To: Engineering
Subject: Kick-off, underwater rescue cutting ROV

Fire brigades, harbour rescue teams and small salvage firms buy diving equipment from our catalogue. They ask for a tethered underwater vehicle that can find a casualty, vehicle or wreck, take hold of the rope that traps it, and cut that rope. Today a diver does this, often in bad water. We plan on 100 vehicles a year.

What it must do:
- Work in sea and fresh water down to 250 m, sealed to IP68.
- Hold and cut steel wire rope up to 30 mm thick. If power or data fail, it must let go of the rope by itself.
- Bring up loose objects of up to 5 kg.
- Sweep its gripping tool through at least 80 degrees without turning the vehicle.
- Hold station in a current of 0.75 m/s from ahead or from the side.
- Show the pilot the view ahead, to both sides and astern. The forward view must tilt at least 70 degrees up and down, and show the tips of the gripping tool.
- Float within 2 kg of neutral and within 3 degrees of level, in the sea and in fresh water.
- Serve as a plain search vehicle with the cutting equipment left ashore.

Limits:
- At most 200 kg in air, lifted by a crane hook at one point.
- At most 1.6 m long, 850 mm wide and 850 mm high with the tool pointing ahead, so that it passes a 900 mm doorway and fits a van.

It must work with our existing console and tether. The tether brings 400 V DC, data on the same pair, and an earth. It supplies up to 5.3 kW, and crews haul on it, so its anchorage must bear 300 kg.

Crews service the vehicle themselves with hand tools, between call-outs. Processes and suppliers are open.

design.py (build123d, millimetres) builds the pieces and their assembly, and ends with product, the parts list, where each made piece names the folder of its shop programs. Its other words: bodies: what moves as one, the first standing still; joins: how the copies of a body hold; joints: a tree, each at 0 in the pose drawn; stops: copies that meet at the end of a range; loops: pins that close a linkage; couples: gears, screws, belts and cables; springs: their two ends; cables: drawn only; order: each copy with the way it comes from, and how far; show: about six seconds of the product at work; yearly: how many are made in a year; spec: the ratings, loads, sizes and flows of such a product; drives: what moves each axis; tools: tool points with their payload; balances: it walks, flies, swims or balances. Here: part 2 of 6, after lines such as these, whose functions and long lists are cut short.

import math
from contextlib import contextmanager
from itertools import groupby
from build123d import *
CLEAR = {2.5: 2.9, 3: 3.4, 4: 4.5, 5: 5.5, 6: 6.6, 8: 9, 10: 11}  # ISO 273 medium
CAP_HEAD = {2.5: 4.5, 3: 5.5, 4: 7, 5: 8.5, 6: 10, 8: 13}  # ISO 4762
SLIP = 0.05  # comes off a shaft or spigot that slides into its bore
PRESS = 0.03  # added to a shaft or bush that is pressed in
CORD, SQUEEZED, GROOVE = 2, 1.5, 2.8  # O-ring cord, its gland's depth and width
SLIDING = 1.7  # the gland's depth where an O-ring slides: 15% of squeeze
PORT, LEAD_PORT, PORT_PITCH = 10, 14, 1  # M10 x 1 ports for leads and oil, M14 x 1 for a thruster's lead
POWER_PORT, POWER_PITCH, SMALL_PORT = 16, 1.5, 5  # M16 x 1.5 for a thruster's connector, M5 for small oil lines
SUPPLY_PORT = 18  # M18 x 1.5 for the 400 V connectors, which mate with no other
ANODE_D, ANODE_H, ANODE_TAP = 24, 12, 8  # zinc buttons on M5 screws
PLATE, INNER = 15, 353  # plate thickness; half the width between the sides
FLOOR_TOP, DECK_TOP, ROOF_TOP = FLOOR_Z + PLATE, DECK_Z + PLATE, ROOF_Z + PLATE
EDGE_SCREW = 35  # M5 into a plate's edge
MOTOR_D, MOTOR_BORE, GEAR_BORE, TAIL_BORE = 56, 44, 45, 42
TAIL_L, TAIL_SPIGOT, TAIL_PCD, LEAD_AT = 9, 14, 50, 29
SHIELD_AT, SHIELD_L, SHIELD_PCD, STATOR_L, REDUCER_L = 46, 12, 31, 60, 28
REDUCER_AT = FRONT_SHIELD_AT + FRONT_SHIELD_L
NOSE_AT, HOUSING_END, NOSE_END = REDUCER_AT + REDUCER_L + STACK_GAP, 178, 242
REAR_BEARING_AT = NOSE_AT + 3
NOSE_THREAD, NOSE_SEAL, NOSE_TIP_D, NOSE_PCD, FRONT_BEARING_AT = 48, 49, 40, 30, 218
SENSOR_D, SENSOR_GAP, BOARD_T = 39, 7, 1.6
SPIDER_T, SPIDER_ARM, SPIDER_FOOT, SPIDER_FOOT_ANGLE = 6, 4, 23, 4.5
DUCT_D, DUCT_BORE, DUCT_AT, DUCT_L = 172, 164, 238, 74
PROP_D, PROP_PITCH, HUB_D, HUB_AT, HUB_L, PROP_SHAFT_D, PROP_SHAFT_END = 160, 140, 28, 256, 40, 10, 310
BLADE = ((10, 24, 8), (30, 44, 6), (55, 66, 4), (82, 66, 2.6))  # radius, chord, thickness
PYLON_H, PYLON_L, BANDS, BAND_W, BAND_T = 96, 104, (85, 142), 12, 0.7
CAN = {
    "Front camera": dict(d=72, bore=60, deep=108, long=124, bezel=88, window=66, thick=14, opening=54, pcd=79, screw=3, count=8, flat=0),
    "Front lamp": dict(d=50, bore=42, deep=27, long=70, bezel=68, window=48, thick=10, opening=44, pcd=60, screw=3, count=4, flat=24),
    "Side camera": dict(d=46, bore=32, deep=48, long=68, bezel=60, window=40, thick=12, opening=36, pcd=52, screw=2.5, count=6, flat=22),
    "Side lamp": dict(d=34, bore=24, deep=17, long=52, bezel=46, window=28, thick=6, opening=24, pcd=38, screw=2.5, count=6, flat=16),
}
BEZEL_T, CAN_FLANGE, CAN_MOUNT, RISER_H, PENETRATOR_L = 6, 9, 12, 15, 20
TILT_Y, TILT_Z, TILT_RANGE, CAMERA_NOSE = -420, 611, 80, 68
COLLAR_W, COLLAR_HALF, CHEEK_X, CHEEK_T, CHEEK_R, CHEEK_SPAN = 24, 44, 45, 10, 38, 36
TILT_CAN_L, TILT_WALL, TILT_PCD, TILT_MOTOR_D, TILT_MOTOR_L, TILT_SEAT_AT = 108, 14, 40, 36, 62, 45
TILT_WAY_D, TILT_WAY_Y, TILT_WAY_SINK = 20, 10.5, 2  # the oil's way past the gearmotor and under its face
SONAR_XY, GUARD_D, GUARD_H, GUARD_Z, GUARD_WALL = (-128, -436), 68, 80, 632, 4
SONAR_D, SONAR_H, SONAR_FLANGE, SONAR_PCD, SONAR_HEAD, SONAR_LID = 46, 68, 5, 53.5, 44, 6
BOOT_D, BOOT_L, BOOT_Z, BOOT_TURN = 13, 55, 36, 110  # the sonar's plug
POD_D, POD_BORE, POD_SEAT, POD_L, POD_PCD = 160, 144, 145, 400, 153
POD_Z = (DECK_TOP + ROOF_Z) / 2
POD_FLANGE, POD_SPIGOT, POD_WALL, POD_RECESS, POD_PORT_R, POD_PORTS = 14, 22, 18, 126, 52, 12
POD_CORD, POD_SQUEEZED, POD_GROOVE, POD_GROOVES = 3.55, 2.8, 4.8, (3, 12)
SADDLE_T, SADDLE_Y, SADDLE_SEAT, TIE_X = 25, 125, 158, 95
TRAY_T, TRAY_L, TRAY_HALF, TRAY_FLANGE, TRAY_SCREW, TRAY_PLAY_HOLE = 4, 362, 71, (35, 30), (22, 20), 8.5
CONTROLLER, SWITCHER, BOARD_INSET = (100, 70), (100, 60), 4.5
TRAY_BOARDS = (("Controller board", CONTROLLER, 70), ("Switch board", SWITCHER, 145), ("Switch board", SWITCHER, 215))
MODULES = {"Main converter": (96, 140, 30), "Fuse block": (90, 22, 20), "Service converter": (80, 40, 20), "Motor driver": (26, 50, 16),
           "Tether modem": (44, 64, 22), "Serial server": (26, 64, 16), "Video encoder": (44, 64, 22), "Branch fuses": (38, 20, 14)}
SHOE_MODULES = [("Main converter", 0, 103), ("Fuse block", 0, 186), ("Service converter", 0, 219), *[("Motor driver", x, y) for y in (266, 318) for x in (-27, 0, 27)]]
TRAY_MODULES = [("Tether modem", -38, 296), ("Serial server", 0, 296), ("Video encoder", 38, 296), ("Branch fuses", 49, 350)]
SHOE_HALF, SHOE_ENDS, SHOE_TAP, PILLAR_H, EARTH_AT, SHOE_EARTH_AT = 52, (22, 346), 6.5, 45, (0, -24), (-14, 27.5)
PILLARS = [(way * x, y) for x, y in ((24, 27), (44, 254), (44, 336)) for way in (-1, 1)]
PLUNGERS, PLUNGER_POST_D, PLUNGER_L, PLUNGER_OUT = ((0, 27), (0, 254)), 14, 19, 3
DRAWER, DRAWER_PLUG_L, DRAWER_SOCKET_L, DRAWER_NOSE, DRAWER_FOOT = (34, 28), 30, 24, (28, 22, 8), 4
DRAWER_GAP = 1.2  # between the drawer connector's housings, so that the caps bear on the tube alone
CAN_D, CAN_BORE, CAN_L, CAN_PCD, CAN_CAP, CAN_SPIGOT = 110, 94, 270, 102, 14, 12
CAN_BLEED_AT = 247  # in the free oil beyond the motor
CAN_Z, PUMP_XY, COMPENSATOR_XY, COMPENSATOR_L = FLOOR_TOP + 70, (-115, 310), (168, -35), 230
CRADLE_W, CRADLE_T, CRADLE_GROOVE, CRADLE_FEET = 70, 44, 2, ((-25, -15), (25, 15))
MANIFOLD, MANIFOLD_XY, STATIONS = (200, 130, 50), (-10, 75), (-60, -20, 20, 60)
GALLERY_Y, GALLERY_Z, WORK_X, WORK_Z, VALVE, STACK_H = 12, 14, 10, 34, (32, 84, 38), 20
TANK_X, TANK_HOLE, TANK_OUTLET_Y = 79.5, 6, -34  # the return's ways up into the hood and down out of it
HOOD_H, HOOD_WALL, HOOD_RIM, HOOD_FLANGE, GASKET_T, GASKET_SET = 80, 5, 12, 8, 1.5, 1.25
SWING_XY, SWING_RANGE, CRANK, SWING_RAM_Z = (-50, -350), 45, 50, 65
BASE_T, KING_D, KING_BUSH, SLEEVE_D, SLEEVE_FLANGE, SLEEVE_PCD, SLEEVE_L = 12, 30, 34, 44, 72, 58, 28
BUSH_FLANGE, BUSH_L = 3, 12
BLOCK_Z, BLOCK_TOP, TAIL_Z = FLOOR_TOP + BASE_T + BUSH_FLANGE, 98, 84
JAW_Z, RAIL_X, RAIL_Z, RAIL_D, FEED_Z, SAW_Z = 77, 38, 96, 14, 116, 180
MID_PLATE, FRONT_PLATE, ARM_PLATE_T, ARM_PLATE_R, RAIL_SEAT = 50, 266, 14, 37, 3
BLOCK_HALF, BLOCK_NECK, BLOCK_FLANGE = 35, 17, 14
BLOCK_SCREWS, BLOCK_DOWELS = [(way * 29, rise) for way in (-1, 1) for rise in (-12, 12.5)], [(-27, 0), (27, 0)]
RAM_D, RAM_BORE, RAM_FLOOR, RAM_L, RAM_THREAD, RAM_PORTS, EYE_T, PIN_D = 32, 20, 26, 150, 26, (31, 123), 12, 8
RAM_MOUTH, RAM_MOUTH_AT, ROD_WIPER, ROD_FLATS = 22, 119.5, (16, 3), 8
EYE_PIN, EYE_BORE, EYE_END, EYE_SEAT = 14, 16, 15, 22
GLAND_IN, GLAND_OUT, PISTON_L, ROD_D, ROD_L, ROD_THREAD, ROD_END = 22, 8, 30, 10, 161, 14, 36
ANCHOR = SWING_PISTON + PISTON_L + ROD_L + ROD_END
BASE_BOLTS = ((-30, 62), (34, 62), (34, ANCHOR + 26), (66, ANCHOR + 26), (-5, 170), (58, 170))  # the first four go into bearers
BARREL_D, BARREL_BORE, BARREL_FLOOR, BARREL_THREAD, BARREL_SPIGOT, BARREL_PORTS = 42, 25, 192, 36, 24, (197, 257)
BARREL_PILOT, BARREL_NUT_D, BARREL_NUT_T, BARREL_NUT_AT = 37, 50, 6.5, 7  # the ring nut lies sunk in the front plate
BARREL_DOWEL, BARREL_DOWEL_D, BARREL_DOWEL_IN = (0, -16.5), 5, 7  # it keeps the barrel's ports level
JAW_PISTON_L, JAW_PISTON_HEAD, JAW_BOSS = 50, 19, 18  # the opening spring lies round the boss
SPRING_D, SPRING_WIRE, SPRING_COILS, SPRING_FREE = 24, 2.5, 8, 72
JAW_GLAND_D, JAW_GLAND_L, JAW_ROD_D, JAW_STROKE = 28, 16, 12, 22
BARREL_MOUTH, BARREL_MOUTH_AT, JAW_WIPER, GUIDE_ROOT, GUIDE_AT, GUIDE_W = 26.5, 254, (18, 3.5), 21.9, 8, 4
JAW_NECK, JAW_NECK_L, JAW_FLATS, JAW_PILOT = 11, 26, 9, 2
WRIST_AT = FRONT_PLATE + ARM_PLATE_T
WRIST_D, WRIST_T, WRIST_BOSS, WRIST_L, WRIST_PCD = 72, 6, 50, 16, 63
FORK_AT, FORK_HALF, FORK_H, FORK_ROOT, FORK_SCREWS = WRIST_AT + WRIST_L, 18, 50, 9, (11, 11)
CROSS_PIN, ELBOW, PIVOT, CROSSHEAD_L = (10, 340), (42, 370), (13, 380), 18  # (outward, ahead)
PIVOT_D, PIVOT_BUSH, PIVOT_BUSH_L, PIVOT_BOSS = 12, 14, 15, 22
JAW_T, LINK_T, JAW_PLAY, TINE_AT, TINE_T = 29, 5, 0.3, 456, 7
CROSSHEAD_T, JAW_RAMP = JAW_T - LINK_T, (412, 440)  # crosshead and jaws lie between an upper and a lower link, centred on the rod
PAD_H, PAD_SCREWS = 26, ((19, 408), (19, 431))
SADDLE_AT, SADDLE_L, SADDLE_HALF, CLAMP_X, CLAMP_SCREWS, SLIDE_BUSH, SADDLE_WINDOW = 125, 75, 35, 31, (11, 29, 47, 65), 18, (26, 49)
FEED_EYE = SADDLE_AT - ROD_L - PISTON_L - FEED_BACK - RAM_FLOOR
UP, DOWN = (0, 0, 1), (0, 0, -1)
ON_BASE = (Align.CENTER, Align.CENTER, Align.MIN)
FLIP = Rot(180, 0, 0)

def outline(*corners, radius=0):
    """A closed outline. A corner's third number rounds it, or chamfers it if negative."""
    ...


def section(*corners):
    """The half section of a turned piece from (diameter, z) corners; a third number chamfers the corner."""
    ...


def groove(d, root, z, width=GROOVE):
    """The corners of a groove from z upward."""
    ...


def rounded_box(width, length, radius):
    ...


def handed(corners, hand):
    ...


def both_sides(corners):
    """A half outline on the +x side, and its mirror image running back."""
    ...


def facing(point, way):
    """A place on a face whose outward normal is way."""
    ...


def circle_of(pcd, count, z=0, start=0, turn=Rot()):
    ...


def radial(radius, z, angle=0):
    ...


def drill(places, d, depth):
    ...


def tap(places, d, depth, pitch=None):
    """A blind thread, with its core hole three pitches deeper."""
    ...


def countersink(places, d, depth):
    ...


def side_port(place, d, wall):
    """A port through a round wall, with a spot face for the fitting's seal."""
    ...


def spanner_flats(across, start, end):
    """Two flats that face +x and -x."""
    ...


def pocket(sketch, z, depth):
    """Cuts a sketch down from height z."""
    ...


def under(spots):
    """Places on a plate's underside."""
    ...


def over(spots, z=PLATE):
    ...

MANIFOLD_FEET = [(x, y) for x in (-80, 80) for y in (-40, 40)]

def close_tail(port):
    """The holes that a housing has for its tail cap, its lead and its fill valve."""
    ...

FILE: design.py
PROP_SHAFT_AT, DRIVE_PIN_AT, FLAT = REDUCER_AT + 14, HUB_AT + 3, 1  # FLAT: depth of a shaft's driving flat
PROP_JOURNAL, SEAL_W = (FRONT_BEARING_AT, FRONT_BEARING_AT + 8), 7  # the front bearing's seat; a lip seal's width
PROP_TRACK_D, PROP_TRACK = 9.9, (PROP_JOURNAL[1] + 2, HUB_AT + HUB_L - 4)  # with its chrome it is the seal's 10 h11, and the bearing slips over it


def flat_on(d, start, end, depth=FLAT):
    """A driving flat on a shaft's +x side."""
    with Locations((d / 2 - depth, 0, start)):
        Box(d, d, end - start, align=(Align.MIN, Align.CENTER, Align.MIN), mode=Mode.SUBTRACT)


def make_propeller_shaft():  # its seal runs on a plunge-ground, hard-chromed track
    d, hub_end = PROP_SHAFT_D, PROP_TRACK[1] + 3
    with BuildPart() as shaft:
        revolve(section((0, PROP_SHAFT_AT), (d, PROP_SHAFT_AT, 0.5), (d, REAR_BEARING_AT + 8), (13, REAR_BEARING_AT + 8, 0.3), (13, FRONT_BEARING_AT, 0.3), (d, FRONT_BEARING_AT),
                        (d, PROP_JOURNAL[1]), (PROP_TRACK_D, PROP_TRACK[0]), (PROP_TRACK_D, PROP_TRACK[1], 0.5),
                        (6.2, hub_end - 3), (6.2, hub_end), (8, hub_end), (8, PROP_SHAFT_END, 0.8), (0, PROP_SHAFT_END)), Axis.Z)
        flat_on(d, PROP_SHAFT_AT, NOSE_AT - 3)
        drill([radial(d / 2, DRIVE_PIN_AT)], 3, d)
    return shaft.part


def duct_screws(radius, z):
    return [radial(radius, z, 90 * k + way * SPIDER_FOOT_ANGLE) for k in range(4) for way in (-1, 1)]


def make_duct_spider():
    rim = (DUCT_BORE - 0.3) / 2
    with BuildPart() as spider:
        with BuildSketch() as plan:
            Circle(rim)
            Circle(rim - 9, mode=Mode.SUBTRACT)
            with GridLocations(rim + SPIDER_FOOT, rim + SPIDER_FOOT, 2, 2):
                Rectangle(rim, rim, mode=Mode.SUBTRACT)
            Circle(NOSE_TIP_D / 2)
            with PolarLocations(0, 2, angular_range=180):
                Rectangle(2 * rim - 10, SPIDER_ARM)
            fillet([v for v in plan.vertices() if min(abs(v.X), abs(v.Y)) < SPIDER_ARM / 2 + 0.1], 3.5)
            Circle(7, mode=Mode.SUBTRACT)
        extrude(amount=SPIDER_T)
        drill(circle_of(NOSE_PCD, 4, SPIDER_T, 45), CLEAR[3], SPIDER_T)
        drill(duct_screws(rim, SPIDER_T / 2), 3, 10)
    return spider.part


def make_duct():
    with BuildPart() as duct:
        revolve(section((DUCT_BORE, 0, 1), (DUCT_D, 0, 1), (DUCT_D, DUCT_L, 1), (DUCT_BORE, DUCT_L, 0.5)), Axis.Z)
        drill(duct_screws(DUCT_D / 2, NOSE_END + SPIDER_T / 2 - DUCT_AT), CLEAR[3], 6)
    return duct.part


def propeller(hand):
    with BuildPart(mode=Mode.PRIVATE) as blade:
        for radius, chord, thick in BLADE:
            with BuildSketch(Plane.YZ.offset(radius)):
                with Locations((0, HUB_L / 2 + 1)):
                    Ellipse(chord / 2, thick / 2, rotation=hand * math.degrees(math.atan(PROP_PITCH / (2 * math.pi * radius))))
        loft()
        Cylinder(PROP_D / 2, 3 * HUB_L, mode=Mode.INTERSECT)
    with BuildPart() as prop:
        revolve(section((0, 0), (HUB_D, 0, 1), (HUB_D, HUB_L, 2), (0, HUB_L)), Axis.Z)
        with PolarLocations(0, 3, 60):
            add(blade.part)
        drill([FLIP], PROP_SHAFT_D + 0.2, HUB_L)
        Box(21, 3.2, DRIVE_PIN_AT - HUB_AT + 1.5, align=ON_BASE, mode=Mode.SUBTRACT)
    return prop.part


def make_right_propeller():
    return propeller(1)


def make_left_propeller():
    return propeller(-1)


BAND_SLOT = 14  # from the body that a band holds to the slot it passes through


def make_pylon():
    """In the thruster's frame."""
    middle, seat = sum(BANDS) / 2, MOTOR_D / 2
    with BuildPart() as pylon:
        with BuildSketch(Plane.YZ):
            with Locations((seat - 2, middle)):
                Rectangle(PYLON_H - seat + 2, PYLON_L, align=(Align.MIN, Align.CENTER))
            with Locations(*[(seat + BAND_SLOT + 3.5, z) for z in BANDS]):
                SlotCenterToCenter(BAND_W + 1, 7, rotation=90, mode=Mode.SUBTRACT)
        extrude(amount=PLATE / 2, both=True)
        Cylinder(seat, HOUSING_END, align=ON_BASE, mode=Mode.SUBTRACT)
        tap([facing((0, PYLON_H, z), (0, 1, 0)) for z in BANDS], 5, EDGE_SCREW - PLATE + 2)
    return pylon.part


SENSOR_SCREWS = [(-SHIELD_PCD / 2, 0), (SHIELD_PCD / 2, 0)]
SENSOR_WAYS, SENSOR_NOTCH = [(0, -SHIELD_PCD / 2), (0, SHIELD_PCD / 2)], 2.5  # for the motor's leads and the oil


def make_rotor_sensor_board():
    with BuildPart() as board:
        Cylinder(SENSOR_D / 2, BOARD_T, align=ON_BASE)
        drill(over(SENSOR_WAYS, BOARD_T), 2 * SENSOR_NOTCH, BOARD_T)
        drill(over(SENSOR_SCREWS, BOARD_T), 2.7, BOARD_T)
    return board.part


# ---------------------------------------------------------------- cameras, lamps and sonar

def bezel_screws(can, z):
    return circle_of(can["pcd"], can["count"], z, 90)


def can_body(kind):
    """The front face lies on z = 0. The window sits on a ledge, with an O-ring round its rim."""
    can = CAN[kind]
    d, long, ring, seat = can["d"], can["long"], can["window"] + 2 * SQUEEZED, can["window"] + 0.1
    with BuildPart(mode=Mode.PRIVATE) as body:
        revolve(section((7, -long + 13), (PORT - PORT_PITCH, -long + 13), (PORT - PORT_PITCH, -long + 10), (PORT, -long + 10), (PORT, -long), (d, -long, 1), (d, -CAN_FLANGE), (can["bezel"], -CAN_FLANGE, 0.5), (can["bezel"], 0, 0.4), (ring, 0, 0.3), (ring, -GROOVE), (seat, -GROOVE),
                        (seat, -can["thick"]), (can["bore"], -can["thick"]), (can["bore"], -can["deep"]), (7, -can["deep"])), Axis.Z)
        tap(bezel_screws(can, 0), can["screw"], 5.5)
        if can["flat"]:
            with Locations((0, -can["flat"], -long)):
                Box(d, 5, long - CAN_FLANGE - 3, align=(Align.CENTER, Align.MAX, Align.MIN), mode=Mode.SUBTRACT)
            tap([facing((0, -can["flat"], CAN_MOUNT - long), (0, -1, 0))], 5, 7)
    return body.part


def bezel(kind):
    can = CAN[kind]
    with BuildPart(mode=Mode.PRIVATE) as ring:
        revolve(section((can["opening"], 0), (can["bezel"], 0, 0.4), (can["bezel"], BEZEL_T, 0.8), (can["opening"], BEZEL_T, 1.5)), Axis.Z)
        drill(bezel_screws(can, BEZEL_T), CLEAR[can["screw"]], BEZEL_T)
        drill(bezel_screws(can, BEZEL_T), CAP_HEAD[can["screw"]] + 0.5, 2.5)
    return ring.part


def window(kind):
    can = CAN[kind]
    with BuildPart(mode=Mode.PRIVATE) as pane:
        revolve(section((0, -can["thick"]), (can["window"], -can["thick"], 0.4), (can["window"], 0, 0.3), (0, 0)), Axis.Z)
    return pane.part


def make_front_camera_can():
    return can_body("Front camera")


def make_front_camera_bezel():
    return bezel("Front camera")


def make_front_camera_window():
    return window("Front camera")


def make_front_lamp_can():
    return can_body("Front lamp")


def make_front_lamp_bezel():
    return bezel("Front lamp")


def make_front_lamp_window():
    return window("Front lamp")


def make_side_camera_can():
    return can_body("Side camera")


def make_side_camera_bezel():
    return bezel("Side camera")


def make_side_camera_window():
    return window("Side camera")


def make_side_lamp_can():
    return can_body("Side lamp")


def make_side_lamp_bezel():
    return bezel("Side lamp")


def make_side_lamp_window():
    return window("Side lamp")


def make_riser():
    with BuildPart() as riser:
        revolve(section((CLEAR[5], 0), (20, 0, 0.5), (20, RISER_H, 0.5), (CLEAR[5], RISER_H)), Axis.Z)
    return riser.part


COLLAR_LUG, COLLAR_SCREW_Y, COLLAR_SET_X = 9, -45, 40


def make_camera_collar():
    bore = CAN["Front camera"]["d"] / 2
    with BuildPart() as collar:
        with BuildSketch() as plan:
            Circle(bore + 4)
            Rectangle(2 * COLLAR_HALF, 20)
            Rectangle(2 * COLLAR_LUG, -COLLAR_SCREW_Y + 6, align=(Align.CENTER, Align.MAX))
            fillet([v for v in plan.vertices() if abs(math.hypot(v.X, v.Y) - bore - 4) < 0.01], 3.5)
            Circle(bore, mode=Mode.SUBTRACT)
            Rectangle(2, 60, align=(Align.CENTER, Align.MAX), mode=Mode.SUBTRACT)
        extrude(amount=COLLAR_W / 2, both=True)
        drill([radial(COLLAR_HALF, 0, turn) for turn in (0, 180)], PIN_D, 10)
        drill([Pos(way * COLLAR_SET_X, 0, COLLAR_W / 2) for way in (-1, 1)], 4, COLLAR_W / 2)
        drill([facing((COLLAR_LUG, COLLAR_SCREW_Y, 0), (1, 0, 0))], CLEAR[4], COLLAR_LUG)
        drill([facing((-COLLAR_LUG, COLLAR_SCREW_Y, 0), (-1, 0, 0))], 4, COLLAR_LUG)
    return collar.part


def make_tilt_cheek():
    """Its inner face lies on z = 0."""
    foot = ROOF_TOP - TILT_Z
    with BuildPart() as cheek:
        with BuildSketch() as plan:
            Circle(CHEEK_R)
            Rectangle(CHEEK_SPAN + 18, -foot, align=(Align.CENTER, Align.MAX))
            fillet([v for v in plan.vertices() if foot + 1 < v.Y < -1], 12)
            Circle(5, mode=Mode.SUBTRACT)
        extrude(amount=CHEEK_T)
        countersink(circle_of(TILT_PCD, 4, 0, 45, FLIP), 4, CHEEK_T)
        tap([facing((way * CHEEK_SPAN / 2, foot, CHEEK_T / 2), (0, -1, 0)) for way in (-1, 1)], 5, 12)
    return cheek.part


TILT_END = TAIL_L + TILT_CAN_L
TILT_FLOOR = TILT_END - TILT_WALL
TILT_WAY = (0, TILT_WAY_Y, TILT_FLOOR + TILT_WAY_SINK)


def make_tilt_can():  # a flute in the gearmotor's seat leads the oil from the diaphragm to the shaft's seal
    with BuildPart() as can:
        revolve(section((TAIL_BORE, TAIL_L, 0.8), (MOTOR_D, TAIL_L, 0.4), (MOTOR_D, TILT_END, 0.5), (16, TILT_END, 0.5), (16, TILT_END - SEAL_W), (11, TILT_END - SEAL_W),
                        (11, TILT_FLOOR), (TILT_MOTOR_D, TILT_FLOOR), (TILT_MOTOR_D, TILT_SEAT_AT, 1), (TAIL_BORE, TILT_SEAT_AT)), Axis.Z)
        drill([Pos(*TILT_WAY)], TILT_WAY_D, TILT_CAN_L)
        close_tail(PORT)
        tap(circle_of(TILT_PCD, 4, TILT_END, 45), 4, 8)
    return can.part


GUARD_FLOOR, GUARD_WINDOW = 6, (46, 28)  # a window's sill and height
SONAR_SCREWS = circle_of(SONAR_PCD, 4, GUARD_WINDOW[0], 45)  # driven from above, between the sonar's head and the guard's ring
BOOT = radial(SONAR_D / 2 - 1, BOOT_Z, BOOT_TURN)


def make_sonar_guard():
    (sill, high), cage = GUARD_WINDOW, GUARD_D - 2 * GUARD_WALL
    with BuildPart() as guard:
        revolve(section((0, 0), (GUARD_D, 0, 1), (GUARD_D, GUARD_H, 0.8), (cage, GUARD_H, 0.5), (cage, sill), (SONAR_D + 0.2, sill, 0.5),
                        (SONAR_D + 0.2, GUARD_FLOOR), (0, GUARD_FLOOR)), Axis.Z)
        for turn in (0, 90):
            with BuildSketch(Plane.XZ.rotated((0, 0, turn))):
                with Locations((0, sill + high / 2)):
                    RectangleRounded(36, high, 4.5)
            extrude(amount=GUARD_D, both=True, mode=Mode.SUBTRACT)
        countersink([Pos(0, 0, GUARD_FLOOR)], 6, GUARD_FLOOR)
        tap(SONAR_SCREWS, 3, 9)
        drill([radial(GUARD_D / 2, BOOT_Z, BOOT_TURN)], BOOT_D + 1, 14)
    return guard.part


# ---------------------------------------------------------------- electronics pod

def make_pod_tube():
    half, seat = POD_L / 2, POD_L / 2 - POD_SPIGOT - 2
    with BuildPart() as tube:
        waists = [corner for z in (-SADDLE_Y, SADDLE_Y) for corner in groove(POD_D, SADDLE_SEAT, z - SADDLE_T / 2 - 0.2, SADDLE_T + 0.4)]
        revolve(section((POD_SEAT, -half, 1), (POD_D, -half, 0.4), *waists, (POD_D, half, 0.4), (POD_SEAT, half, 1), (POD_SEAT, seat), (POD_BORE, seat), (POD_BORE, -seat), (POD_SEAT, -seat)), Axis.Z)
        tap(circle_of(POD_PCD, 8, half) + circle_of(POD_PCD, 8, -half, 0, FLIP), 4, 12)
    return tube.part


POD_PORT_PLACES = circle_of(2 * POD_PORT_R, POD_PORTS, POD_FLANGE, 180 / POD_PORTS)
POD_POWER_PORTS, POD_SUPPLY_PORTS = (6, 7, 10, 11), (8, 9)  # for the thrusters; in the stern cap, for 400 V to the pump and from the tether
POD_FLOOR = POD_FLANGE - POD_WALL


def pod_cap(supply_ports, studs):
    """It seats on z = 0, with the sea toward +z."""
    spigot = POD_SEAT - 0.1
    grooves = [corner for z in POD_GROOVES for corner in groove(spigot, POD_SEAT - 2 * POD_SQUEEZED, z - POD_SPIGOT, POD_GROOVE)]
    with BuildPart(mode=Mode.PRIVATE) as cap:
        revolve(section((0, POD_FLOOR), (POD_RECESS, POD_FLOOR), (POD_RECESS, -POD_SPIGOT, 0.5), (spigot, -POD_SPIGOT, 1), *grooves, (spigot, 0), (POD_D, 0, 0.4), (POD_D, POD_FLANGE, 0.4), (0, POD_FLANGE)), Axis.Z)
        drill(circle_of(POD_PCD, 8, POD_FLANGE), CLEAR[4], POD_FLANGE)
        for k, port in enumerate(POD_PORT_PLACES):
            drill([port], SUPPLY_PORT if k in supply_ports else POWER_PORT if k in POD_POWER_PORTS else PORT, POD_WALL)
        tap([Pos(0, 0, POD_FLANGE)], 5, ANODE_TAP)
        tap([Pos(*xy, POD_FLOOR) * FLIP for xy in ((-TRAY_SCREW[0], TRAY_SCREW[1]), TRAY_SCREW, *studs)], 5, 10)
    return cap.part


def make_pod_cap():
    return pod_cap((), ())


def make_stern_cap():
    return pod_cap(POD_SUPPLY_PORTS, [EARTH_AT])


def make_pod_saddle():
    foot, half = DECK_TOP - POD_Z, TIE_X + 15
    with BuildPart() as saddle:
        with BuildSketch():
            add(outline(*both_sides([(half, foot, 4), (half, -0.5, 4)])))
            Circle(SADDLE_SEAT / 2, mode=Mode.SUBTRACT)
        extrude(amount=SADDLE_T / 2, both=True)
        drill([facing((way * TIE_X, foot, 0), (0, -1, 0)) for way in (-1, 1)], CLEAR[10], -foot)
    return saddle.part


def board_holes(size):
    return [(x * (size[0] / 2 - BOARD_INSET), y * (size[1] / 2 - BOARD_INSET)) for x in (-1, 1) for y in (-1, 1)]


def module_holes(name):
    """A module has its feet at the ends of its longer side."""
    wide, long, _ = MODULES[name]
    if wide > long:
        return [(way * (wide / 2 - 4), 0) for way in (-1, 1)]
    return [(x, way * (long / 2 - 4)) for x in ((8 - wide / 2, wide / 2 - 8) if name == "Main converter" else (0,)) for way in (-1, 1)]


def feet_of(modules):
    return [(across + x, at + y) for name, across, at in modules for x, y in module_holes(name)]


SHOE_TOP, DRAWER_AT = -TRAY_T / 2 - PILLAR_H, POD_L + 2 * POD_FLOOR - DRAWER_PLUG_L - DRAWER_GAP
DRAWER_FEET = [(way * TRAY_SCREW[0], -DRAWER_SOCKET_L / 2) for way in (-1, 1)]

TRAY_HOLES = [(x, at + y) for _, size, at in TRAY_BOARDS for x, y in board_holes(size)] + feet_of(TRAY_MODULES) + [(x, DRAWER_AT + y) for x, y in DRAWER_FEET]
TRAY_BEND_R, TRAY_SLOTS = 6, [(x, y) for x in (-59, 59) for y in (135, 215)]
TRAY_PLAN = [(TRAY_FLANGE[0], 22), (TRAY_HALF, 36), (TRAY_HALF, TRAY_L)]  # from the flange's neck forward


def make_pod_tray():
    """Its flange stands on y = 0, and it runs toward +y. The flange floats on shoulder screws, so that the heat shoe finds its own seat."""
    t, (half, high) = TRAY_T, TRAY_FLANGE
    neck = TRAY_PLAN[0][1]
    with BuildPart() as tray:
        extrude(Plane.YZ * outline((0, high), (0, -t / 2, TRAY_BEND_R + t), (neck, -t / 2), (neck, t / 2), (t, t / 2, TRAY_BEND_R), (t, high)), half, both=True)
        extrude(outline(*both_sides(TRAY_PLAN)), t / 2, both=True)
        drill([facing((way * TRAY_SCREW[0], t, TRAY_SCREW[1]), (0, 1, 0)) for way in (-1, 1)], TRAY_PLAY_HOLE, t)
        for x, y in TRAY_SLOTS:
            pocket(Pos(x, y) * rounded_box(12, 70, 4), t / 2, t)
        drill(over(TRAY_HOLES, t / 2), 3, t)
        drill(over(PILLARS, t / 2), CLEAR[3], t)
        drill(over(PLUNGERS, t / 2), 5, t)
    return tray.part


def make_heat_shoe():
    """In the tray's frame. It carries both converters and the six drivers, and is pressed into the tube's bore, where 370 cm2 pass their 300 W with a rise of 10 K, even dry."""
    with BuildPart() as shoe:
        with BuildSketch(Plane.XZ.offset(-SHOE_ENDS[1])):
            Circle((POD_BORE - SLIP) / 2)
            with Locations((0, SHOE_TOP)):
                Rectangle(2 * SHOE_HALF, POD_BORE, align=(Align.CENTER, Align.MAX), mode=Mode.INTERSECT)
        extrude(amount=SHOE_ENDS[1] - SHOE_ENDS[0])
        tap(over(feet_of(SHOE_MODULES) + PILLARS, SHOE_TOP), 3, SHOE_TAP)
        tap(over([SHOE_EARTH_AT], SHOE_TOP), 5, 10)
    return shoe.part


PLUNGER_POST_H = (POD_BORE - TRAY_T) / 2 - PLUNGER_OUT


def make_plunger_post():
    """Holds a spring plunger against the tube's crown."""
    with BuildPart() as post:
        revolve(section((0, -TRAY_T), (5, -TRAY_T, 0.4), (5, -1.2), (3.8, -1.2), (3.8, 0), (PLUNGER_POST_D, 0, 0.4), (PLUNGER_POST_D, PLUNGER_POST_H, 0.5), (0, PLUNGER_POST_H)), Axis.Z)
        tap([Pos(0, 0, PLUNGER_POST_H)], 10, PLUNGER_L + 2)
        drill([radial(PLUNGER_POST_D / 2, 25)], 4, PLUNGER_POST_D)  # for a tommy bar
    return post.part


def plain_board(size):
    with BuildPart(mode=Mode.PRIVATE) as board:
        Box(*size, BOARD_T, align=ON_BASE)
        drill(over(board_holes(size), BOARD_T), 3.2, BOARD_T)
    return board.part


def make_controller_board():
    return plain_board(CONTROLLER)


def make_switch_board():
    return plain_board(SWITCHER)


# ---------------------------------------------------------------- oil supply

CAN_BLEED = radial(CAN_D / 2 - 1, CAN_BLEED_AT, 180)  # on top, as the can lies


def make_pump_can():
    with BuildPart() as can:
        revolve(section((CAN_BORE + 1, 0, 0.8), (CAN_D, 0, 0.4), (CAN_D, CAN_L, 0.4), (CAN_BORE + 1, CAN_L, 0.8), (CAN_BORE + 1, CAN_L - CAN_SPIGOT - 2), (CAN_BORE, CAN_L - CAN_SPIGOT - 2),
                        (CAN_BORE, CAN_SPIGOT + 2), (CAN_BORE + 1, CAN_SPIGOT + 2)), Axis.Z)
        tap(circle_of(CAN_PCD, 8, CAN_L) + circle_of(CAN_PCD, 8, 0, 0, FLIP), 4, 10)
        side_port(CAN_BLEED, SMALL_PORT, 8)
    return can.part


CAN_RING_AT, CAN_CAP_PORTS = 4 - CAN_SPIGOT, circle_of(60, 2, CAN_CAP, 45)
PUMP_MOTOR_SCREWS, PUMP_SCREWS, PUMP_PILOT = circle_of(66, 4, CAN_CAP, 45), circle_of(44, 2, CAN_CAP, 90), 24
MOTOR_RINGS, OIL_WAY = [place * Pos(0, 0, -CAN_CAP - CAN_SPIGOT) * FLIP for place in PUMP_MOTOR_SCREWS], (10, 2.5)


def can_cap(bore):
    """The blank of both caps. It seats on z = 0, with the sea toward +z."""
    spigot = CAN_BORE + 1 - SLIP
    revolve(section((bore, -CAN_SPIGOT), (spigot, -CAN_SPIGOT, 0.8), *groove(spigot, CAN_BORE + 1 - 2 * SQUEEZED, CAN_RING_AT), (spigot, 0), (CAN_D, 0, 0.4), (CAN_D, CAN_CAP, 0.4), (bore, CAN_CAP)), Axis.Z)
    drill(circle_of(CAN_PCD, 8, CAN_CAP), CLEAR[4], CAN_CAP)


def make_can_cap():
    with BuildPart() as cap:
        can_cap(0)
        for port, d in zip(CAN_CAP_PORTS, (PORT, SUPPLY_PORT)):
            drill([port], d, CAN_CAP + CAN_SPIGOT)
        tap([Pos(0, 0, CAN_CAP)], 5, ANODE_TAP)
    return cap.part


def make_pump_cap():
    with BuildPart() as cap:
        can_cap(PUMP_PILOT)
        countersink(PUMP_MOTOR_SCREWS, 5, CAN_CAP + CAN_SPIGOT)
        tap(PUMP_SCREWS, 6, 14)
        # Seats for the rings round the pump's pilot and the motor's screws, and the oil's way from the can to the pump
        drill([Pos(0, 0, CAN_CAP)], PUMP_PILOT + 2 * SQUEEZED, GROOVE)
        drill(MOTOR_RINGS, 10.5, SQUEEZED)
        with Locations((0, 0, -CAN_SPIGOT)):
            Box(CAN_D, *OIL_WAY, align=(Align.MIN, Align.CENTER, Align.MIN), mode=Mode.SUBTRACT)
    return cap.part


def make_cradle():
    """Its origin lies on the can's axis, which runs along y. The band passes under it."""
    foot = FLOOR_TOP - CAN_Z
    with BuildPart() as cradle:
        with BuildSketch(Plane.XZ):
            add(outline(*both_sides([(CRADLE_W / 2, foot), (CRADLE_W / 2, foot + 25)])))
            Circle(CAN_D / 2, mode=Mode.SUBTRACT)
        extrude(amount=CRADLE_T / 2, both=True)
        with Locations((0, 0, foot)):
            Box(CRADLE_W, BAND_W + 2, CRADLE_GROOVE, align=ON_BASE, mode=Mode.SUBTRACT)
        tap([Pos(x, y, foot) * FLIP for x, y in CRADLE_FEET], 6, 15)
    return cradle.part


HOOD_SCREWS = [(x, way * (MANIFOLD[1] / 2 - HOOD_RIM / 2)) for x in (-80, 0, 80) for way in (-1, 1)] + [(way * (MANIFOLD[0] / 2 - HOOD_RIM / 2), 0) for way in (-1, 1)]
VALVE_SCREWS, OIL_HOLE = ((-11, -24), (11, -24), (0, 30)), 4.5
WORK_PORTS = [facing((x + way * WORK_X, MANIFOLD[1] / 2, WORK_Z), (0, 1, 0)) for x in STATIONS for way in (-1, 1)]
GALLERY_PORTS = [facing((side * MANIFOLD[0] / 2, way * GALLERY_Y, GALLERY_Z), (side, 0, 0)) for side in (-1, 1) for way in (-1, 1)]
TANK_OUTLET = facing((-MANIFOLD[0] / 2, TANK_OUTLET_Y, WORK_Z), (-1, 0, 0))
MANIFOLD_ANODE = facing((40, -MANIFOLD[1] / 2, MANIFOLD[2] / 2), (0, -1, 0))


def make_manifold():
    long, wide, high = MANIFOLD
    with BuildPart() as block:
        with BuildSketch():
            RectangleRounded(long, wide, 10)
        extrude(amount=high)
        # Supply and return galleries along the block; from each valve a hole down to both, and two out to its hoses
        drill(GALLERY_PORTS[:2], PORT - PORT_PITCH, long)
        drill([*GALLERY_PORTS, *WORK_PORTS, TANK_OUTLET], PORT, 10)
        drill(WORK_PORTS, PORT - PORT_PITCH, 14)
        drill(WORK_PORTS, 6, wide / 2 + 3)
        drill(over([(x, way * GALLERY_Y) for x in STATIONS for way in (-1, 1)], high), OIL_HOLE, high - GALLERY_Z)
        drill(over([(x + way * WORK_X, 0) for x in STATIONS for way in (-1, 1)], high), OIL_HOLE, high - WORK_Z)
        # The return rises into the hood at one end and leaves its air there; the pump draws from the hood's floor at the other
        drill([Pos(TANK_X, GALLERY_Y, high)], TANK_HOLE, high - GALLERY_Z)
        drill([Pos(-TANK_X, TANK_OUTLET_Y, high)], TANK_HOLE, high - WORK_Z)
        drill([TANK_OUTLET], PORT - PORT_PITCH, 25)
        tap(over([(at + x, y) for at in STATIONS for x, y in VALVE_SCREWS], high), 4, 8)
        tap(over(HOOD_SCREWS, high), 5, 9)
        tap(under(MANIFOLD_FEET), 8, 15)
        tap([MANIFOLD_ANODE], 5, ANODE_TAP)
    return block.part


HOOD_ROOM = (MANIFOLD[0] - 2 * (HOOD_RIM + HOOD_WALL), MANIFOLD[1] - 2 * (HOOD_RIM + HOOD_WALL))
HOOD_LEAD, HOOD_BLEED, HOOD_FILL = over([(x, 20) for x in (40, 0, -40)], HOOD_H)


def make_hood_gasket():
    with BuildPart() as gasket:
        with BuildSketch():
            RectangleRounded(*MANIFOLD[:2], 10)
            RectangleRounded(*HOOD_ROOM, 9, mode=Mode.SUBTRACT)
        extrude(amount=GASKET_T)
        drill(over(HOOD_SCREWS, GASKET_T), CLEAR[5], GASKET_T)
    return gasket.part


def make_valve_hood():
    with BuildPart() as hood:
        with BuildSketch():
            RectangleRounded(*MANIFOLD[:2], 10)
        extrude(amount=HOOD_FLANGE)
        with BuildSketch():
            RectangleRounded(HOOD_ROOM[0] + 2 * HOOD_WALL, HOOD_ROOM[1] + 2 * HOOD_WALL, 9 + HOOD_WALL)
        extrude(amount=HOOD_H)
        with BuildSketch():
            RectangleRounded(*HOOD_ROOM, 9)
        extrude(amount=HOOD_H - 8, mode=Mode.SUBTRACT)
        drill(over(HOOD_SCREWS, HOOD_FLANGE), CLEAR[5], HOOD_FLANGE)
        drill([HOOD_LEAD, HOOD_FILL], PORT, 8)
        drill([HOOD_BLEED], SMALL_PORT, 8)
    return hood.part


# ---------------------------------------------------------------- swing bearing

POST_SPIGOT, BASE_ANODE = 15, Pos(0, 115, BASE_T)


def make_swing_base():
    with BuildPart() as base:
        with BuildSketch():
            add(outline((-46, -46, 40), (46, -46, 40), (50, 70, 40), (74, 160, 40), (92, ANCHOR + 42, 14), (6, ANCHOR + 42, 14), (-20, 170, 40), (-46, 70, 40)))
            Circle(SLEEVE_D / 2, mode=Mode.SUBTRACT)
        extrude(amount=BASE_T)
        drill([Pos(CRANK, ANCHOR, BASE_T)], POST_SPIGOT, BASE_T)
        countersink(circle_of(SLEEVE_PCD, 6, BASE_T), 5, BASE_T)
        countersink(over(BASE_BOLTS, BASE_T), 6, BASE_T)
        drill([BASE_ANODE], 5, BASE_T)
    return base.part


def make_swing_sleeve():
    """z = 0 is the base plate's underside."""
    low, pilot = BASE_T - SLEEVE_L, SLEEVE_D - 0.3
    with BuildPart() as sleeve:
        revolve(section((KING_BUSH, low, 0.5), (SLEEVE_D, low, 0.5), (SLEEVE_D, -10), (SLEEVE_FLANGE, -10, 0.5), (SLEEVE_FLANGE, 0, 0.5), (pilot, 0), (pilot, BASE_T, 0.5), (KING_BUSH, BASE_T, 0.5)), Axis.Z)
        drill(circle_of(SLEEVE_PCD, 6), 5, 10)
    return sleeve.part


def make_swing_bush():
    d = KING_BUSH + PRESS
    with BuildPart() as bush:
        revolve(section((KING_D, -BUSH_L, 0.3), (d, -BUSH_L, 0.5), (d, 0), (SLEEVE_D - 2, 0), (SLEEVE_D - 2, BUSH_FLANGE, 0.3), (KING_D, BUSH_FLANGE, 0.5)), Axis.Z)
    return bush.part


KING_PLAY = 0.3  # the arm's end play on the bushes' flanges
KING_GRIP, KING_THREAD_L = SLEEVE_L + 2 * BUSH_FLANGE + KING_PLAY, 24


def make_king_pin():
    """z = 0 is the shoulder that bears on the swing block."""
    d = KING_D - 0.08
    with BuildPart() as pin:
        revolve(section((0, -KING_GRIP - 6), (42, -KING_GRIP - 6, 0.8), (42, -KING_GRIP), (d, -KING_GRIP), (d, 0, 0.8), (13, 0), (13, 4), (16, 4), (16, KING_THREAD_L, 1.3), (0, KING_THREAD_L)), Axis.Z)
        drill(circle_of(24, 2, -KING_GRIP - 6, 0, FLIP), 5, 5)  # for a pin spanner
    return pin.part


POST_H, EYE_PIN_L = SWING_RAM_Z - EYE_T / 2 - FLOOR_TOP - BASE_T, EYE_T + 0.2
CRANK_R, CRANK_GAP = 12, (14, -22)  # the gap for the rod end: its floor's x and its end's y
CRANK_SET = facing((CRANK + CRANK_R, 0, TAIL_Z - EYE_T / 2), (1, 0, 0))
BLOCK_ANODE = facing((-BLOCK_NECK, -14, 70), (-1, 0, 0))


def make_anchor_post():  # one for each cylinder's eye
    spigot, pin, top = POST_SPIGOT - 0.1, EYE_PIN - SLIP, POST_H + EYE_PIN_L
    with BuildPart() as post:
        revolve(section((0, -BASE_T), (spigot, -BASE_T, 2), (spigot, 0), (EYE_SEAT, 0), (EYE_SEAT, POST_H, 0.5), (pin, POST_H), (pin, top, 0.5), (0, top)), Axis.Z)
        tap([Pos(0, 0, top)], 8, 12)
    return post.part


def make_swing_block():
    """In the arm's frame: the swing axis is z, the arm points along -y. Its flange's screws are driven from behind: over the crank, and through the crank's gap."""
    lug, back = SWING_RAM_Z - EYE_T / 2, BLOCK_FLANGE - MID_PLATE
    head, heel = [(BLOCK_HALF, -MID_PLATE), (BLOCK_HALF, back, 0.5), (BLOCK_NECK, back, 6.5)], (BLOCK_NECK, 21, 6)
    crank = [*head, (BLOCK_NECK, -CRANK_R, 6.5), (CRANK + CRANK_R, -CRANK_R, 11), (CRANK + CRANK_R, CRANK_R, 11), (BLOCK_NECK, CRANK_R, 6.5), (*heel[:2], 2)]
    on_flange = lambda spots: [facing((x, -MID_PLATE, JAW_Z + rise), (0, -1, 0)) for x, rise in spots]
    with BuildPart() as block:
        extrude(Pos(0, 0, BLOCK_Z) * outline(*crank, *handed([*head, heel], -1)[::-1]), TAIL_Z - BLOCK_Z, dir=UP)
        gap = outline((CRANK_GAP[1], lug, 5.5), (40, lug), (40, lug + EYE_T), (CRANK_GAP[1], lug + EYE_T, 5.5))
        extrude(Plane.YZ.offset(CRANK_GAP[0]) * gap, 60, dir=(1, 0, 0), mode=Mode.SUBTRACT)
        extrude(Pos(0, 0, TAIL_Z) * outline(*both_sides([*head, (BLOCK_NECK, BLOCK_NECK - FEED_EYE, 16)])), BLOCK_TOP - TAIL_Z, dir=UP)
        tap([Pos(0, 0, BLOCK_Z) * FLIP], 16, KING_THREAD_L + 4)
        drill([Pos(CRANK, 0, TAIL_Z)], PIN_D, TAIL_Z - BLOCK_Z)
        drill([CRANK_SET], 4, CRANK_R)
        drill([Pos(0, -FEED_EYE, BLOCK_TOP)], POST_SPIGOT, BLOCK_TOP - TAIL_Z)
        drill(on_flange(BLOCK_SCREWS), CLEAR[6], BLOCK_FLANGE)
        drill(on_flange(BLOCK_DOWELS), PIN_D, 10)
        tap([BLOCK_ANODE], 5, ANODE_TAP)
    return block.part


# ---------------------------------------------------------------- cylinder for swing and feed: z runs from its eye toward its rod
# Every ring enters over a cone of 20 degrees or less, and passes the ports in a wider mouth. The gaps behind the rings stay under 0.1, so they need no back-up rings at 120 bar.

RAM_PORT_PLACES = [radial(RAM_D / 2 - 1, z) for z in RAM_PORTS]


def make_ram_barrel():
    with BuildPart() as barrel:
        revolve(section((0, -EYE_END), (RAM_D, -EYE_END, 3), (RAM_D, RAM_L, 0.4), (RAM_THREAD, RAM_L), (RAM_THREAD, RAM_L - 12), (RAM_THREAD - 1.5, RAM_L - 12), (RAM_THREAD - 1.5, RAM_L - 15),
                        (RAM_MOUTH + 1.4, RAM_L - 15), (RAM_MOUTH, RAM_L - 17), (RAM_MOUTH, RAM_MOUTH_AT), (RAM_BORE, RAM_MOUTH_AT - 3), (RAM_BORE, RAM_FLOOR), (0, RAM_FLOOR)), Axis.Z)
        with Locations((0, RAM_D / 2 + EYE_T / 2 - 0.1, 0), (0, -RAM_D / 2 - EYE_T / 2 + 0.1, 0)):
            Box(RAM_D, RAM_D, 32, mode=Mode.SUBTRACT)
        drill([radial(EYE_T / 2, 0, 90)], EYE_BORE, EYE_T)
        for place in RAM_PORT_PLACES:
            side_port(place, SMALL_PORT, 6)
    return barrel.part


GLAND_RINGS = (2 - GLAND_IN, -4)  # outer and rod seal


def make_ram_gland():
    """z = 0 seats on the barrel's end."""
    spigot, relief, (wiper, deep) = RAM_MOUTH - SLIP, RAM_THREAD - 2.5, ROD_WIPER
    with BuildPart() as gland:
        revolve(section((ROD_D, -GLAND_IN, 0.4), (spigot, -GLAND_IN, 0.5), *groove(spigot, RAM_MOUTH - 2 * SQUEEZED, GLAND_RINGS[0]), (spigot, -10), (RAM_THREAD, -10, 1), (RAM_THREAD, -3), (relief, -3), (relief, 0),
                        (RAM_D, 0), (RAM_D, GLAND_OUT, 0.8), (wiper, GLAND_OUT, 0.3), (wiper, GLAND_OUT - deep), (ROD_D, GLAND_OUT - deep), *groove(ROD_D, ROD_D + 2 * SLIDING, GLAND_RINGS[1])[::-1]), Axis.Z)
        drill(circle_of(23, 4, GLAND_OUT, 45), 3, 4)  # for a pin spanner
    return gland.part


PISTON_RING_AT, PISTON_FLATS = (PISTON_L - GROOVE) / 2, (12, 0, 7)


def make_ram_piston():
    d = RAM_BORE - 0.08
    with BuildPart() as piston:
        revolve(section((0, 0), (14, 0, 0.5), (14, 9), (d, 9, 0.5), *groove(d, RAM_BORE - 2 * SLIDING, PISTON_RING_AT), (d, PISTON_L - 9, 0.5), (14, PISTON_L - 9), (14, PISTON_L, 0.5), (0, PISTON_L)), Axis.Z)
        tap([Pos(0, 0, PISTON_L)], 8, ROD_THREAD + 2)
        spanner_flats(*PISTON_FLATS)
    return piston.part


def stud(z, way):
    """The corners of an M8 stud with its relief, from a shoulder at z outward."""
    return [(6.2, z), (6.2, z + way * 2.5), (8, z + way * 2.5), (8, z + way * ROD_THREAD, 0.8), (0, z + way * ROD_THREAD)]


ROD_FLATS_AT = (ROD_L - 13, ROD_L - 4)  # they never reach the gland, which goes on over the lead-in at the piston's end


def make_ram_rod():
    d = ROD_D - SLIP
    with BuildPart() as rod:
        revolve(section(*stud(0, -1)[::-1], (d - 0.8, 0), (d, 1.5), (d, ROD_L, 0.4), *stud(ROD_L, 1)), Axis.Z)
        spanner_flats(ROD_FLATS, *ROD_FLATS_AT)
    return rod.part


# ---------------------------------------------------------------- arm: z runs ahead, y up

RAIL_SPOTS = [(way * RAIL_X, RAIL_Z - JAW_Z) for way in (-1, 1)]


def arm_plate(top):
    """The blank of both plates, about the jaw barrel's axis."""
    rise = RAIL_Z - JAW_Z
    with BuildSketch(mode=Mode.PRIVATE) as plan:
        add(outline(*both_sides([(28, -ARM_PLATE_R, 30), (RAIL_X + 13, rise - 8, 25), (RAIL_X + 13, top, 11)])))
    extrude(plan.sketch, ARM_PLATE_T, dir=UP)


def make_mid_plate():
    with BuildPart() as plate:
        arm_plate(FEED_Z - JAW_Z - 8)
        drill([Pos(0, 0, ARM_PLATE_T)], BARREL_SPIGOT, RAIL_SEAT + 1)
        countersink([FLIP], 8, ARM_PLATE_T)
        drill(over(RAIL_SPOTS, ARM_PLATE_T), RAIL_D, RAIL_SEAT)
        countersink(under(RAIL_SPOTS), 6, ARM_PLATE_T)
        drill(over(BLOCK_SCREWS, ARM_PLATE_T), 6, ARM_PLATE_T)
        drill(over(BLOCK_DOWELS, ARM_PLATE_T), PIN_D, ARM_PLATE_T)
        drill(over([BARREL_DOWEL], ARM_PLATE_T), BARREL_DOWEL_D, ARM_PLATE_T)
    return plate.part


def make_front_plate():
    with BuildPart() as plate:
        arm_plate(ARM_PLATE_R - 1)
        drill([Pos(0, 0, ARM_PLATE_T)], BARREL_PILOT, ARM_PLATE_T)
        drill([Pos(0, 0, ARM_PLATE_T)], BARREL_NUT_D + 1, ARM_PLATE_T - BARREL_NUT_AT)
        drill(under(RAIL_SPOTS), RAIL_D, RAIL_SEAT)
        countersink(over(RAIL_SPOTS, ARM_PLATE_T), 6, ARM_PLATE_T)
        drill(circle_of(WRIST_PCD, 6, ARM_PLATE_T, 30), 4, ARM_PLATE_T)
    return plate.part


RAIL_AT = MID_PLATE + ARM_PLATE_T - RAIL_SEAT
RAIL_L = FRONT_PLATE + RAIL_SEAT - RAIL_AT


def make_rail():
    with BuildPart() as rail:
        revolve(section((0, 0), (RAIL_D - SLIP, 0, 0.5), (RAIL_D - SLIP, RAIL_L, 0.5), (0, RAIL_L)), Axis.Z)
        tap([FLIP, Pos(0, 0, RAIL_L)], 6, 16)
    return rail.part


JAW_GLAND_AT = WRIST_AT - JAW_GLAND_L
BARREL_PORT_PLACES = [radial(BARREL_D / 2 - 1, z, turn) for z, turn in zip(BARREL_PORTS, (0, 180))]
BARREL_THREAD_AT = FRONT_PLATE + BARREL_NUT_AT + 0.5


def make_jaw_barrel():
    """z is the reach ahead of the swing axis. A dowel in its rear shoulder clocks it, and a ring nut draws the front plate onto its front one."""
    back, spigot, pilot, relief = MID_PLATE + ARM_PLATE_T, BARREL_SPIGOT - SLIP, BARREL_PILOT - 2 * SLIP, BARREL_THREAD_AT - 3
    with BuildPart() as barrel:
        revolve(section((0, back - RAIL_SEAT), (spigot, back - RAIL_SEAT, 0.8), (spigot, back), (BARREL_D, back, 0.5), (BARREL_D, FRONT_PLATE, 0.5),
                        (pilot, FRONT_PLATE), (pilot, relief, 0.5), (33.5, relief), (33.5, BARREL_THREAD_AT), (BARREL_THREAD, BARREL_THREAD_AT),
                        (BARREL_THREAD, WRIST_AT - 0.5, 1), (JAW_GLAND_D + 1.4, WRIST_AT - 0.5), (JAW_GLAND_D, WRIST_AT - 2.5), (JAW_GLAND_D, JAW_GLAND_AT),
                        (BARREL_MOUTH, JAW_GLAND_AT), (BARREL_MOUTH, BARREL_MOUTH_AT), (BARREL_BORE, BARREL_MOUTH_AT - 2.5), (BARREL_BORE, BARREL_FLOOR), (0, BARREL_FLOOR)), Axis.Z)
        tap([Pos(0, 0, back - RAIL_SEAT) * FLIP], 8, 16)
        drill([Pos(*BARREL_DOWEL, back) * FLIP], BARREL_DOWEL_D + 0.1, BARREL_DOWEL_IN + 1)
        for place in BARREL_PORT_PLACES:
            side_port(place, SMALL_PORT, 9)
    return barrel.part


def make_barrel_nut():
    with BuildPart() as nut:
        revolve(section((BARREL_THREAD, 0), (BARREL_NUT_D, 0, 0.5), (BARREL_NUT_D, BARREL_NUT_T, 0.5), (BARREL_THREAD, BARREL_NUT_T)), Axis.Z)
        drill(circle_of((BARREL_THREAD + BARREL_NUT_D) / 2, 4, BARREL_NUT_T, 45), 3, 4)  # for a pin spanner
    return nut.part


JAW_GLAND_RINGS = (3, 7)  # outer and rod seal


def make_jaw_gland():
    d, (wiper, deep) = JAW_GLAND_D - SLIP, JAW_WIPER
    with BuildPart() as gland:
        revolve(section((JAW_ROD_D, 0, 0.4), (d, 0, 0.3), *groove(d, JAW_GLAND_D - 2 * SQUEEZED, JAW_GLAND_RINGS[0]), (d, JAW_GLAND_L, 0.3), (wiper, JAW_GLAND_L, 0.3), (wiper, JAW_GLAND_L - deep),
                        (JAW_ROD_D, JAW_GLAND_L - deep), *groove(JAW_ROD_D, JAW_ROD_D + 2 * SLIDING, JAW_GLAND_RINGS[1])[::-1]), Axis.Z)
    return gland.part


JAW_PISTON_AT, CROSSHEAD_AT = BARREL_FLOOR + JAW_STROKE, CROSS_PIN[1] - CROSSHEAD_L / 2
JAW_ROD_END = CROSSHEAD_AT + JAW_PILOT - JAW_PISTON_AT
JAW_FLATS_AT = (JAW_ROD_END - JAW_NECK_L + 1, JAW_ROD_END - 16)


def make_jaw_piston():  # it runs on a guide ring; the rod's neck takes a spanner and passes the gland's seals
    d, rod, neck = BARREL_BORE - 0.15, JAW_ROD_D - SLIP, JAW_ROD_END - JAW_NECK_L
    with BuildPart() as piston:
        revolve(section((0, 0), (16, 0, 0.5), (16, GUIDE_AT - 1.5), (d, GUIDE_AT - 1.5, 0.3), *groove(d, GUIDE_ROOT, GUIDE_AT, GUIDE_W), *groove(d, BARREL_BORE - 2 * SLIDING, PISTON_RING_AT),
                        (d, JAW_PISTON_HEAD, 0.3), (JAW_BOSS, JAW_PISTON_HEAD), (JAW_BOSS, JAW_PISTON_L, 0.5), (rod, JAW_PISTON_L),
                        (rod, neck - 1.5), (JAW_NECK - SLIP, neck), (JAW_NECK - SLIP, JAW_ROD_END, 0.3), (0, JAW_ROD_END)), Axis.Z)
        tap([Pos(0, 0, JAW_ROD_END)], 6, 12)
        spanner_flats(JAW_FLATS, *JAW_FLATS_AT)
    return piston.part


SPRING_AT, SPRING_L = JAW_PISTON_AT + JAW_PISTON_HEAD, JAW_PISTON_L - JAW_PISTON_HEAD


def make_jaw_spring():
    """It opens the jaws when the current fails: 200 N with them shut and 90 N with them open, against about 50 N of the seals' friction."""
    return make_ring(SPRING_D - 2 * SPRING_WIRE, SPRING_D, SPRING_L)


FORK_SPOTS = [(x * FORK_SCREWS[0], y * FORK_SCREWS[1]) for x in (-1, 1) for y in (-1, 1)]


def make_wrist_flange():
    with BuildPart() as flange:
        revolve(section((JAW_ROD_D + 1, 0), (WRIST_D, 0, 0.4), (WRIST_D, WRIST_T, 0.8), (WRIST_BOSS, WRIST_T), (WRIST_BOSS, WRIST_L, 0.8), (JAW_ROD_D + 1, WRIST_L)), Axis.Z)
        drill(circle_of(WRIST_PCD, 6, WRIST_T, 30), CLEAR[4], WRIST_T)
        countersink(under(FORK_SPOTS), 5, WRIST_L)
    return flange.part


# The gripper's flat pieces are drawn in plan: x outward, y ahead of the swing axis, z up.

FORK_GAP = JAW_T + LINK_T + 2 * JAW_PLAY


def make_fork():
    """z = 0 is the jaw barrel's axis."""
    nose = PIVOT[0] + 11
    with BuildPart() as fork:
        plan = outline(*both_sides([(FORK_HALF, FORK_AT), (FORK_HALF, PIVOT[1] - 18, 10), (nose, PIVOT[1] - 8, 10), (nose, PIVOT[1] + 11, 10)]))
        extrude(plan, FORK_H / 2, both=True)
        gap = outline((FORK_AT + FORK_ROOT, -FORK_GAP / 2, 3.5), (PIVOT[1] + 20, -FORK_GAP / 2), (PIVOT[1] + 20, FORK_GAP / 2), (FORK_AT + FORK_ROOT, FORK_GAP / 2, 3.5))
        extrude(Plane.YZ * gap, nose, both=True, mode=Mode.SUBTRACT)
        drill(over([(-PIVOT[0], PIVOT[1]), PIVOT], FORK_H / 2), PIVOT_D, FORK_H)
        drill([facing((0, FORK_AT, 0), (0, -1, 0))], JAW_ROD_D + 1, FORK_ROOT)
        drill([facing((x, FORK_AT, z), (0, -1, 0)) for x, z in FORK_SPOTS], 5, FORK_ROOT + 0.5)
    return fork.part


def make_crosshead():
    """z = 0 is the rod's axis. The rod's end sits in a pilot, and a screw from the front draws it home."""
    with BuildPart() as head:
        with BuildSketch():
            RectangleRounded(2 * FORK_HALF, CROSSHEAD_L, 4)
        extrude(amount=CROSSHEAD_T / 2, both=True)
        drill(over([(-CROSS_PIN[0], 0), (CROSS_PIN[0], 0)], CROSSHEAD_T / 2), PIN_D, CROSSHEAD_T)
        rear = facing((0, -CROSSHEAD_L / 2, 0), (0, -1, 0))
        drill([rear], JAW_NECK, JAW_PILOT)
        drill([rear], CLEAR[6], CROSSHEAD_L)
    return head.part


LINK_L = math.dist(CROSS_PIN, ELBOW)
RUNNING_PIN = PIN_D + 0.1  # reamed for a stock pin to turn in


def make_jaw_link():
    with BuildPart() as link:
        with BuildSketch():
            SlotCenterPoint((LINK_L / 2, 0), (0, 0), 17)
        extrude(amount=LINK_T)
        drill(over([(0, 0), (LINK_L, 0)], LINK_T), RUNNING_PIN, LINK_T)
    return link.part


def teeth(start, end, pitch):
    """Centres of the round gullets along a gripping edge."""
    count = int(math.dist(start, end) / pitch)
    return [tuple(a + (b - a) * (k + 0.5) / count for a, b in zip(start, end)) for k in range(count)]


TINE_EDGE, GULLET = ((13, TINE_AT + 6), (-12, 490)), 4
PAD_EDGE, PAD_GULLET = ((6, 408), (7, 430), (1.5, 452)), 3
TINE_TEETH = teeth(*TINE_EDGE, GULLET + 1)
PAD_TEETH = teeth(*PAD_EDGE[:2], PAD_GULLET + 1) + teeth(*PAD_EDGE[1:], PAD_GULLET + 1)


def jaw(hand):
    """hand 1: the starboard jaw with two tines; -1: the port jaw, whose one longer tine passes between them."""
    tip = [(-11, 497, 1.5), TINE_EDGE[1]] if hand > 0 else [(-6, 497, 25), (-29, 498, 1.5), (-29, 494, 1.5), (*TINE_EDGE[1], 9)]
    plan = [(1, PIVOT[1] - 12, 11), (24, PIVOT[1] - 14, 9), (ELBOW[0] - 2, ELBOW[1] - 14, 10), (ELBOW[0] + 14, ELBOW[1] - 6, 10), (ELBOW[0] + 10, ELBOW[1] + 14, 14), (38, 410, 60), (34, 452, 30), (14, 481, 50),
            *tip, (*TINE_EDGE[0], 9), (11, 420, 40), (10, 400, 12), (1, PIVOT[1] + 8, 11)]
    tine = (TINE_T, JAW_T - TINE_T)
    with BuildPart(mode=Mode.PRIVATE) as part:
        extrude(outline(*handed(plan, hand)), JAW_T, dir=UP)
        extrude(Plane.YZ * outline((FORK_AT, 0), (JAW_RAMP[1], 0), (JAW_RAMP[0], LINK_T), (FORK_AT, LINK_T)), 60, both=True, mode=Mode.SUBTRACT)
        with Locations((hand * PIVOT[0], PIVOT[1], 0)):
            Cylinder(PIVOT_BOSS / 2, JAW_T + LINK_T, align=ON_BASE)
        if hand > 0:
            gap = outline((TINE_AT, tine[0], 5.5), (520, tine[0]), (520, tine[1]), (TINE_AT, tine[1], 5.5))
            extrude(Plane.YZ * gap, 60, both=True, mode=Mode.SUBTRACT)
        else:
            with Locations((0, TINE_AT + 4, tine[0] + 0.5 - JAW_T / 2), (0, TINE_AT + 4, tine[1] - 0.5 + JAW_T / 2)):
                Box(120, 60, JAW_T, align=(Align.CENTER, Align.MIN, Align.CENTER), mode=Mode.SUBTRACT)
        drill(over(handed(TINE_TEETH, hand), JAW_T), GULLET, JAW_T)
        drill(over(handed([PIVOT], hand), JAW_T + LINK_T), PIVOT_BUSH, JAW_T + LINK_T)
        drill(over(handed([ELBOW], hand), JAW_T), PIN_D, JAW_T)
        tap(over(handed(PAD_SCREWS, hand), JAW_T), 6, 12)
    return part.part


def make_starboard_jaw():
    return jaw(1)


def make_port_jaw():
    return jaw(-1)

def jaw_pad(hand):
    plan = [(3, 399, 2), (28, 397, 8), (35, 425, 45), (22, 456, 16), (0.5, 461, 1), *PAD_EDGE[::-1]]
    with BuildPart(mode=Mode.PRIVATE) as pad:
        extrude(outline(*handed(plan, hand)), PAD_H, dir=UP)
        drill(over(handed(PAD_TEETH, hand), PAD_H), PAD_GULLET, PAD_H)
        drill(over(handed(PAD_SCREWS, hand), PAD_H), CLEAR[6], PAD_H)
        drill(over(handed(PAD_SCREWS, hand), PAD_H), CAP_HEAD[6] + 1, 10)
    return pad.part


def make_starboard_pad():
    return jaw_pad(1)


def make_port_pad():
    return jaw_pad(-1)


# ---------------------------------------------------------------- cutter: about the drive tube's axis, z ahead, y up

CLAMP_SPOTS = [(way * CLAMP_X, z) for way in (-1, 1) for z in CLAMP_SCREWS]
CLAMP_GAP, CLAMP_SEAT = 0.4, 8
SLIDE_BUSH_L = SADDLE_WINDOW[0] - 1
SADDLE_ANODE = facing((SADDLE_HALF, -21, SADDLE_L / 2), (1, 0, 0))
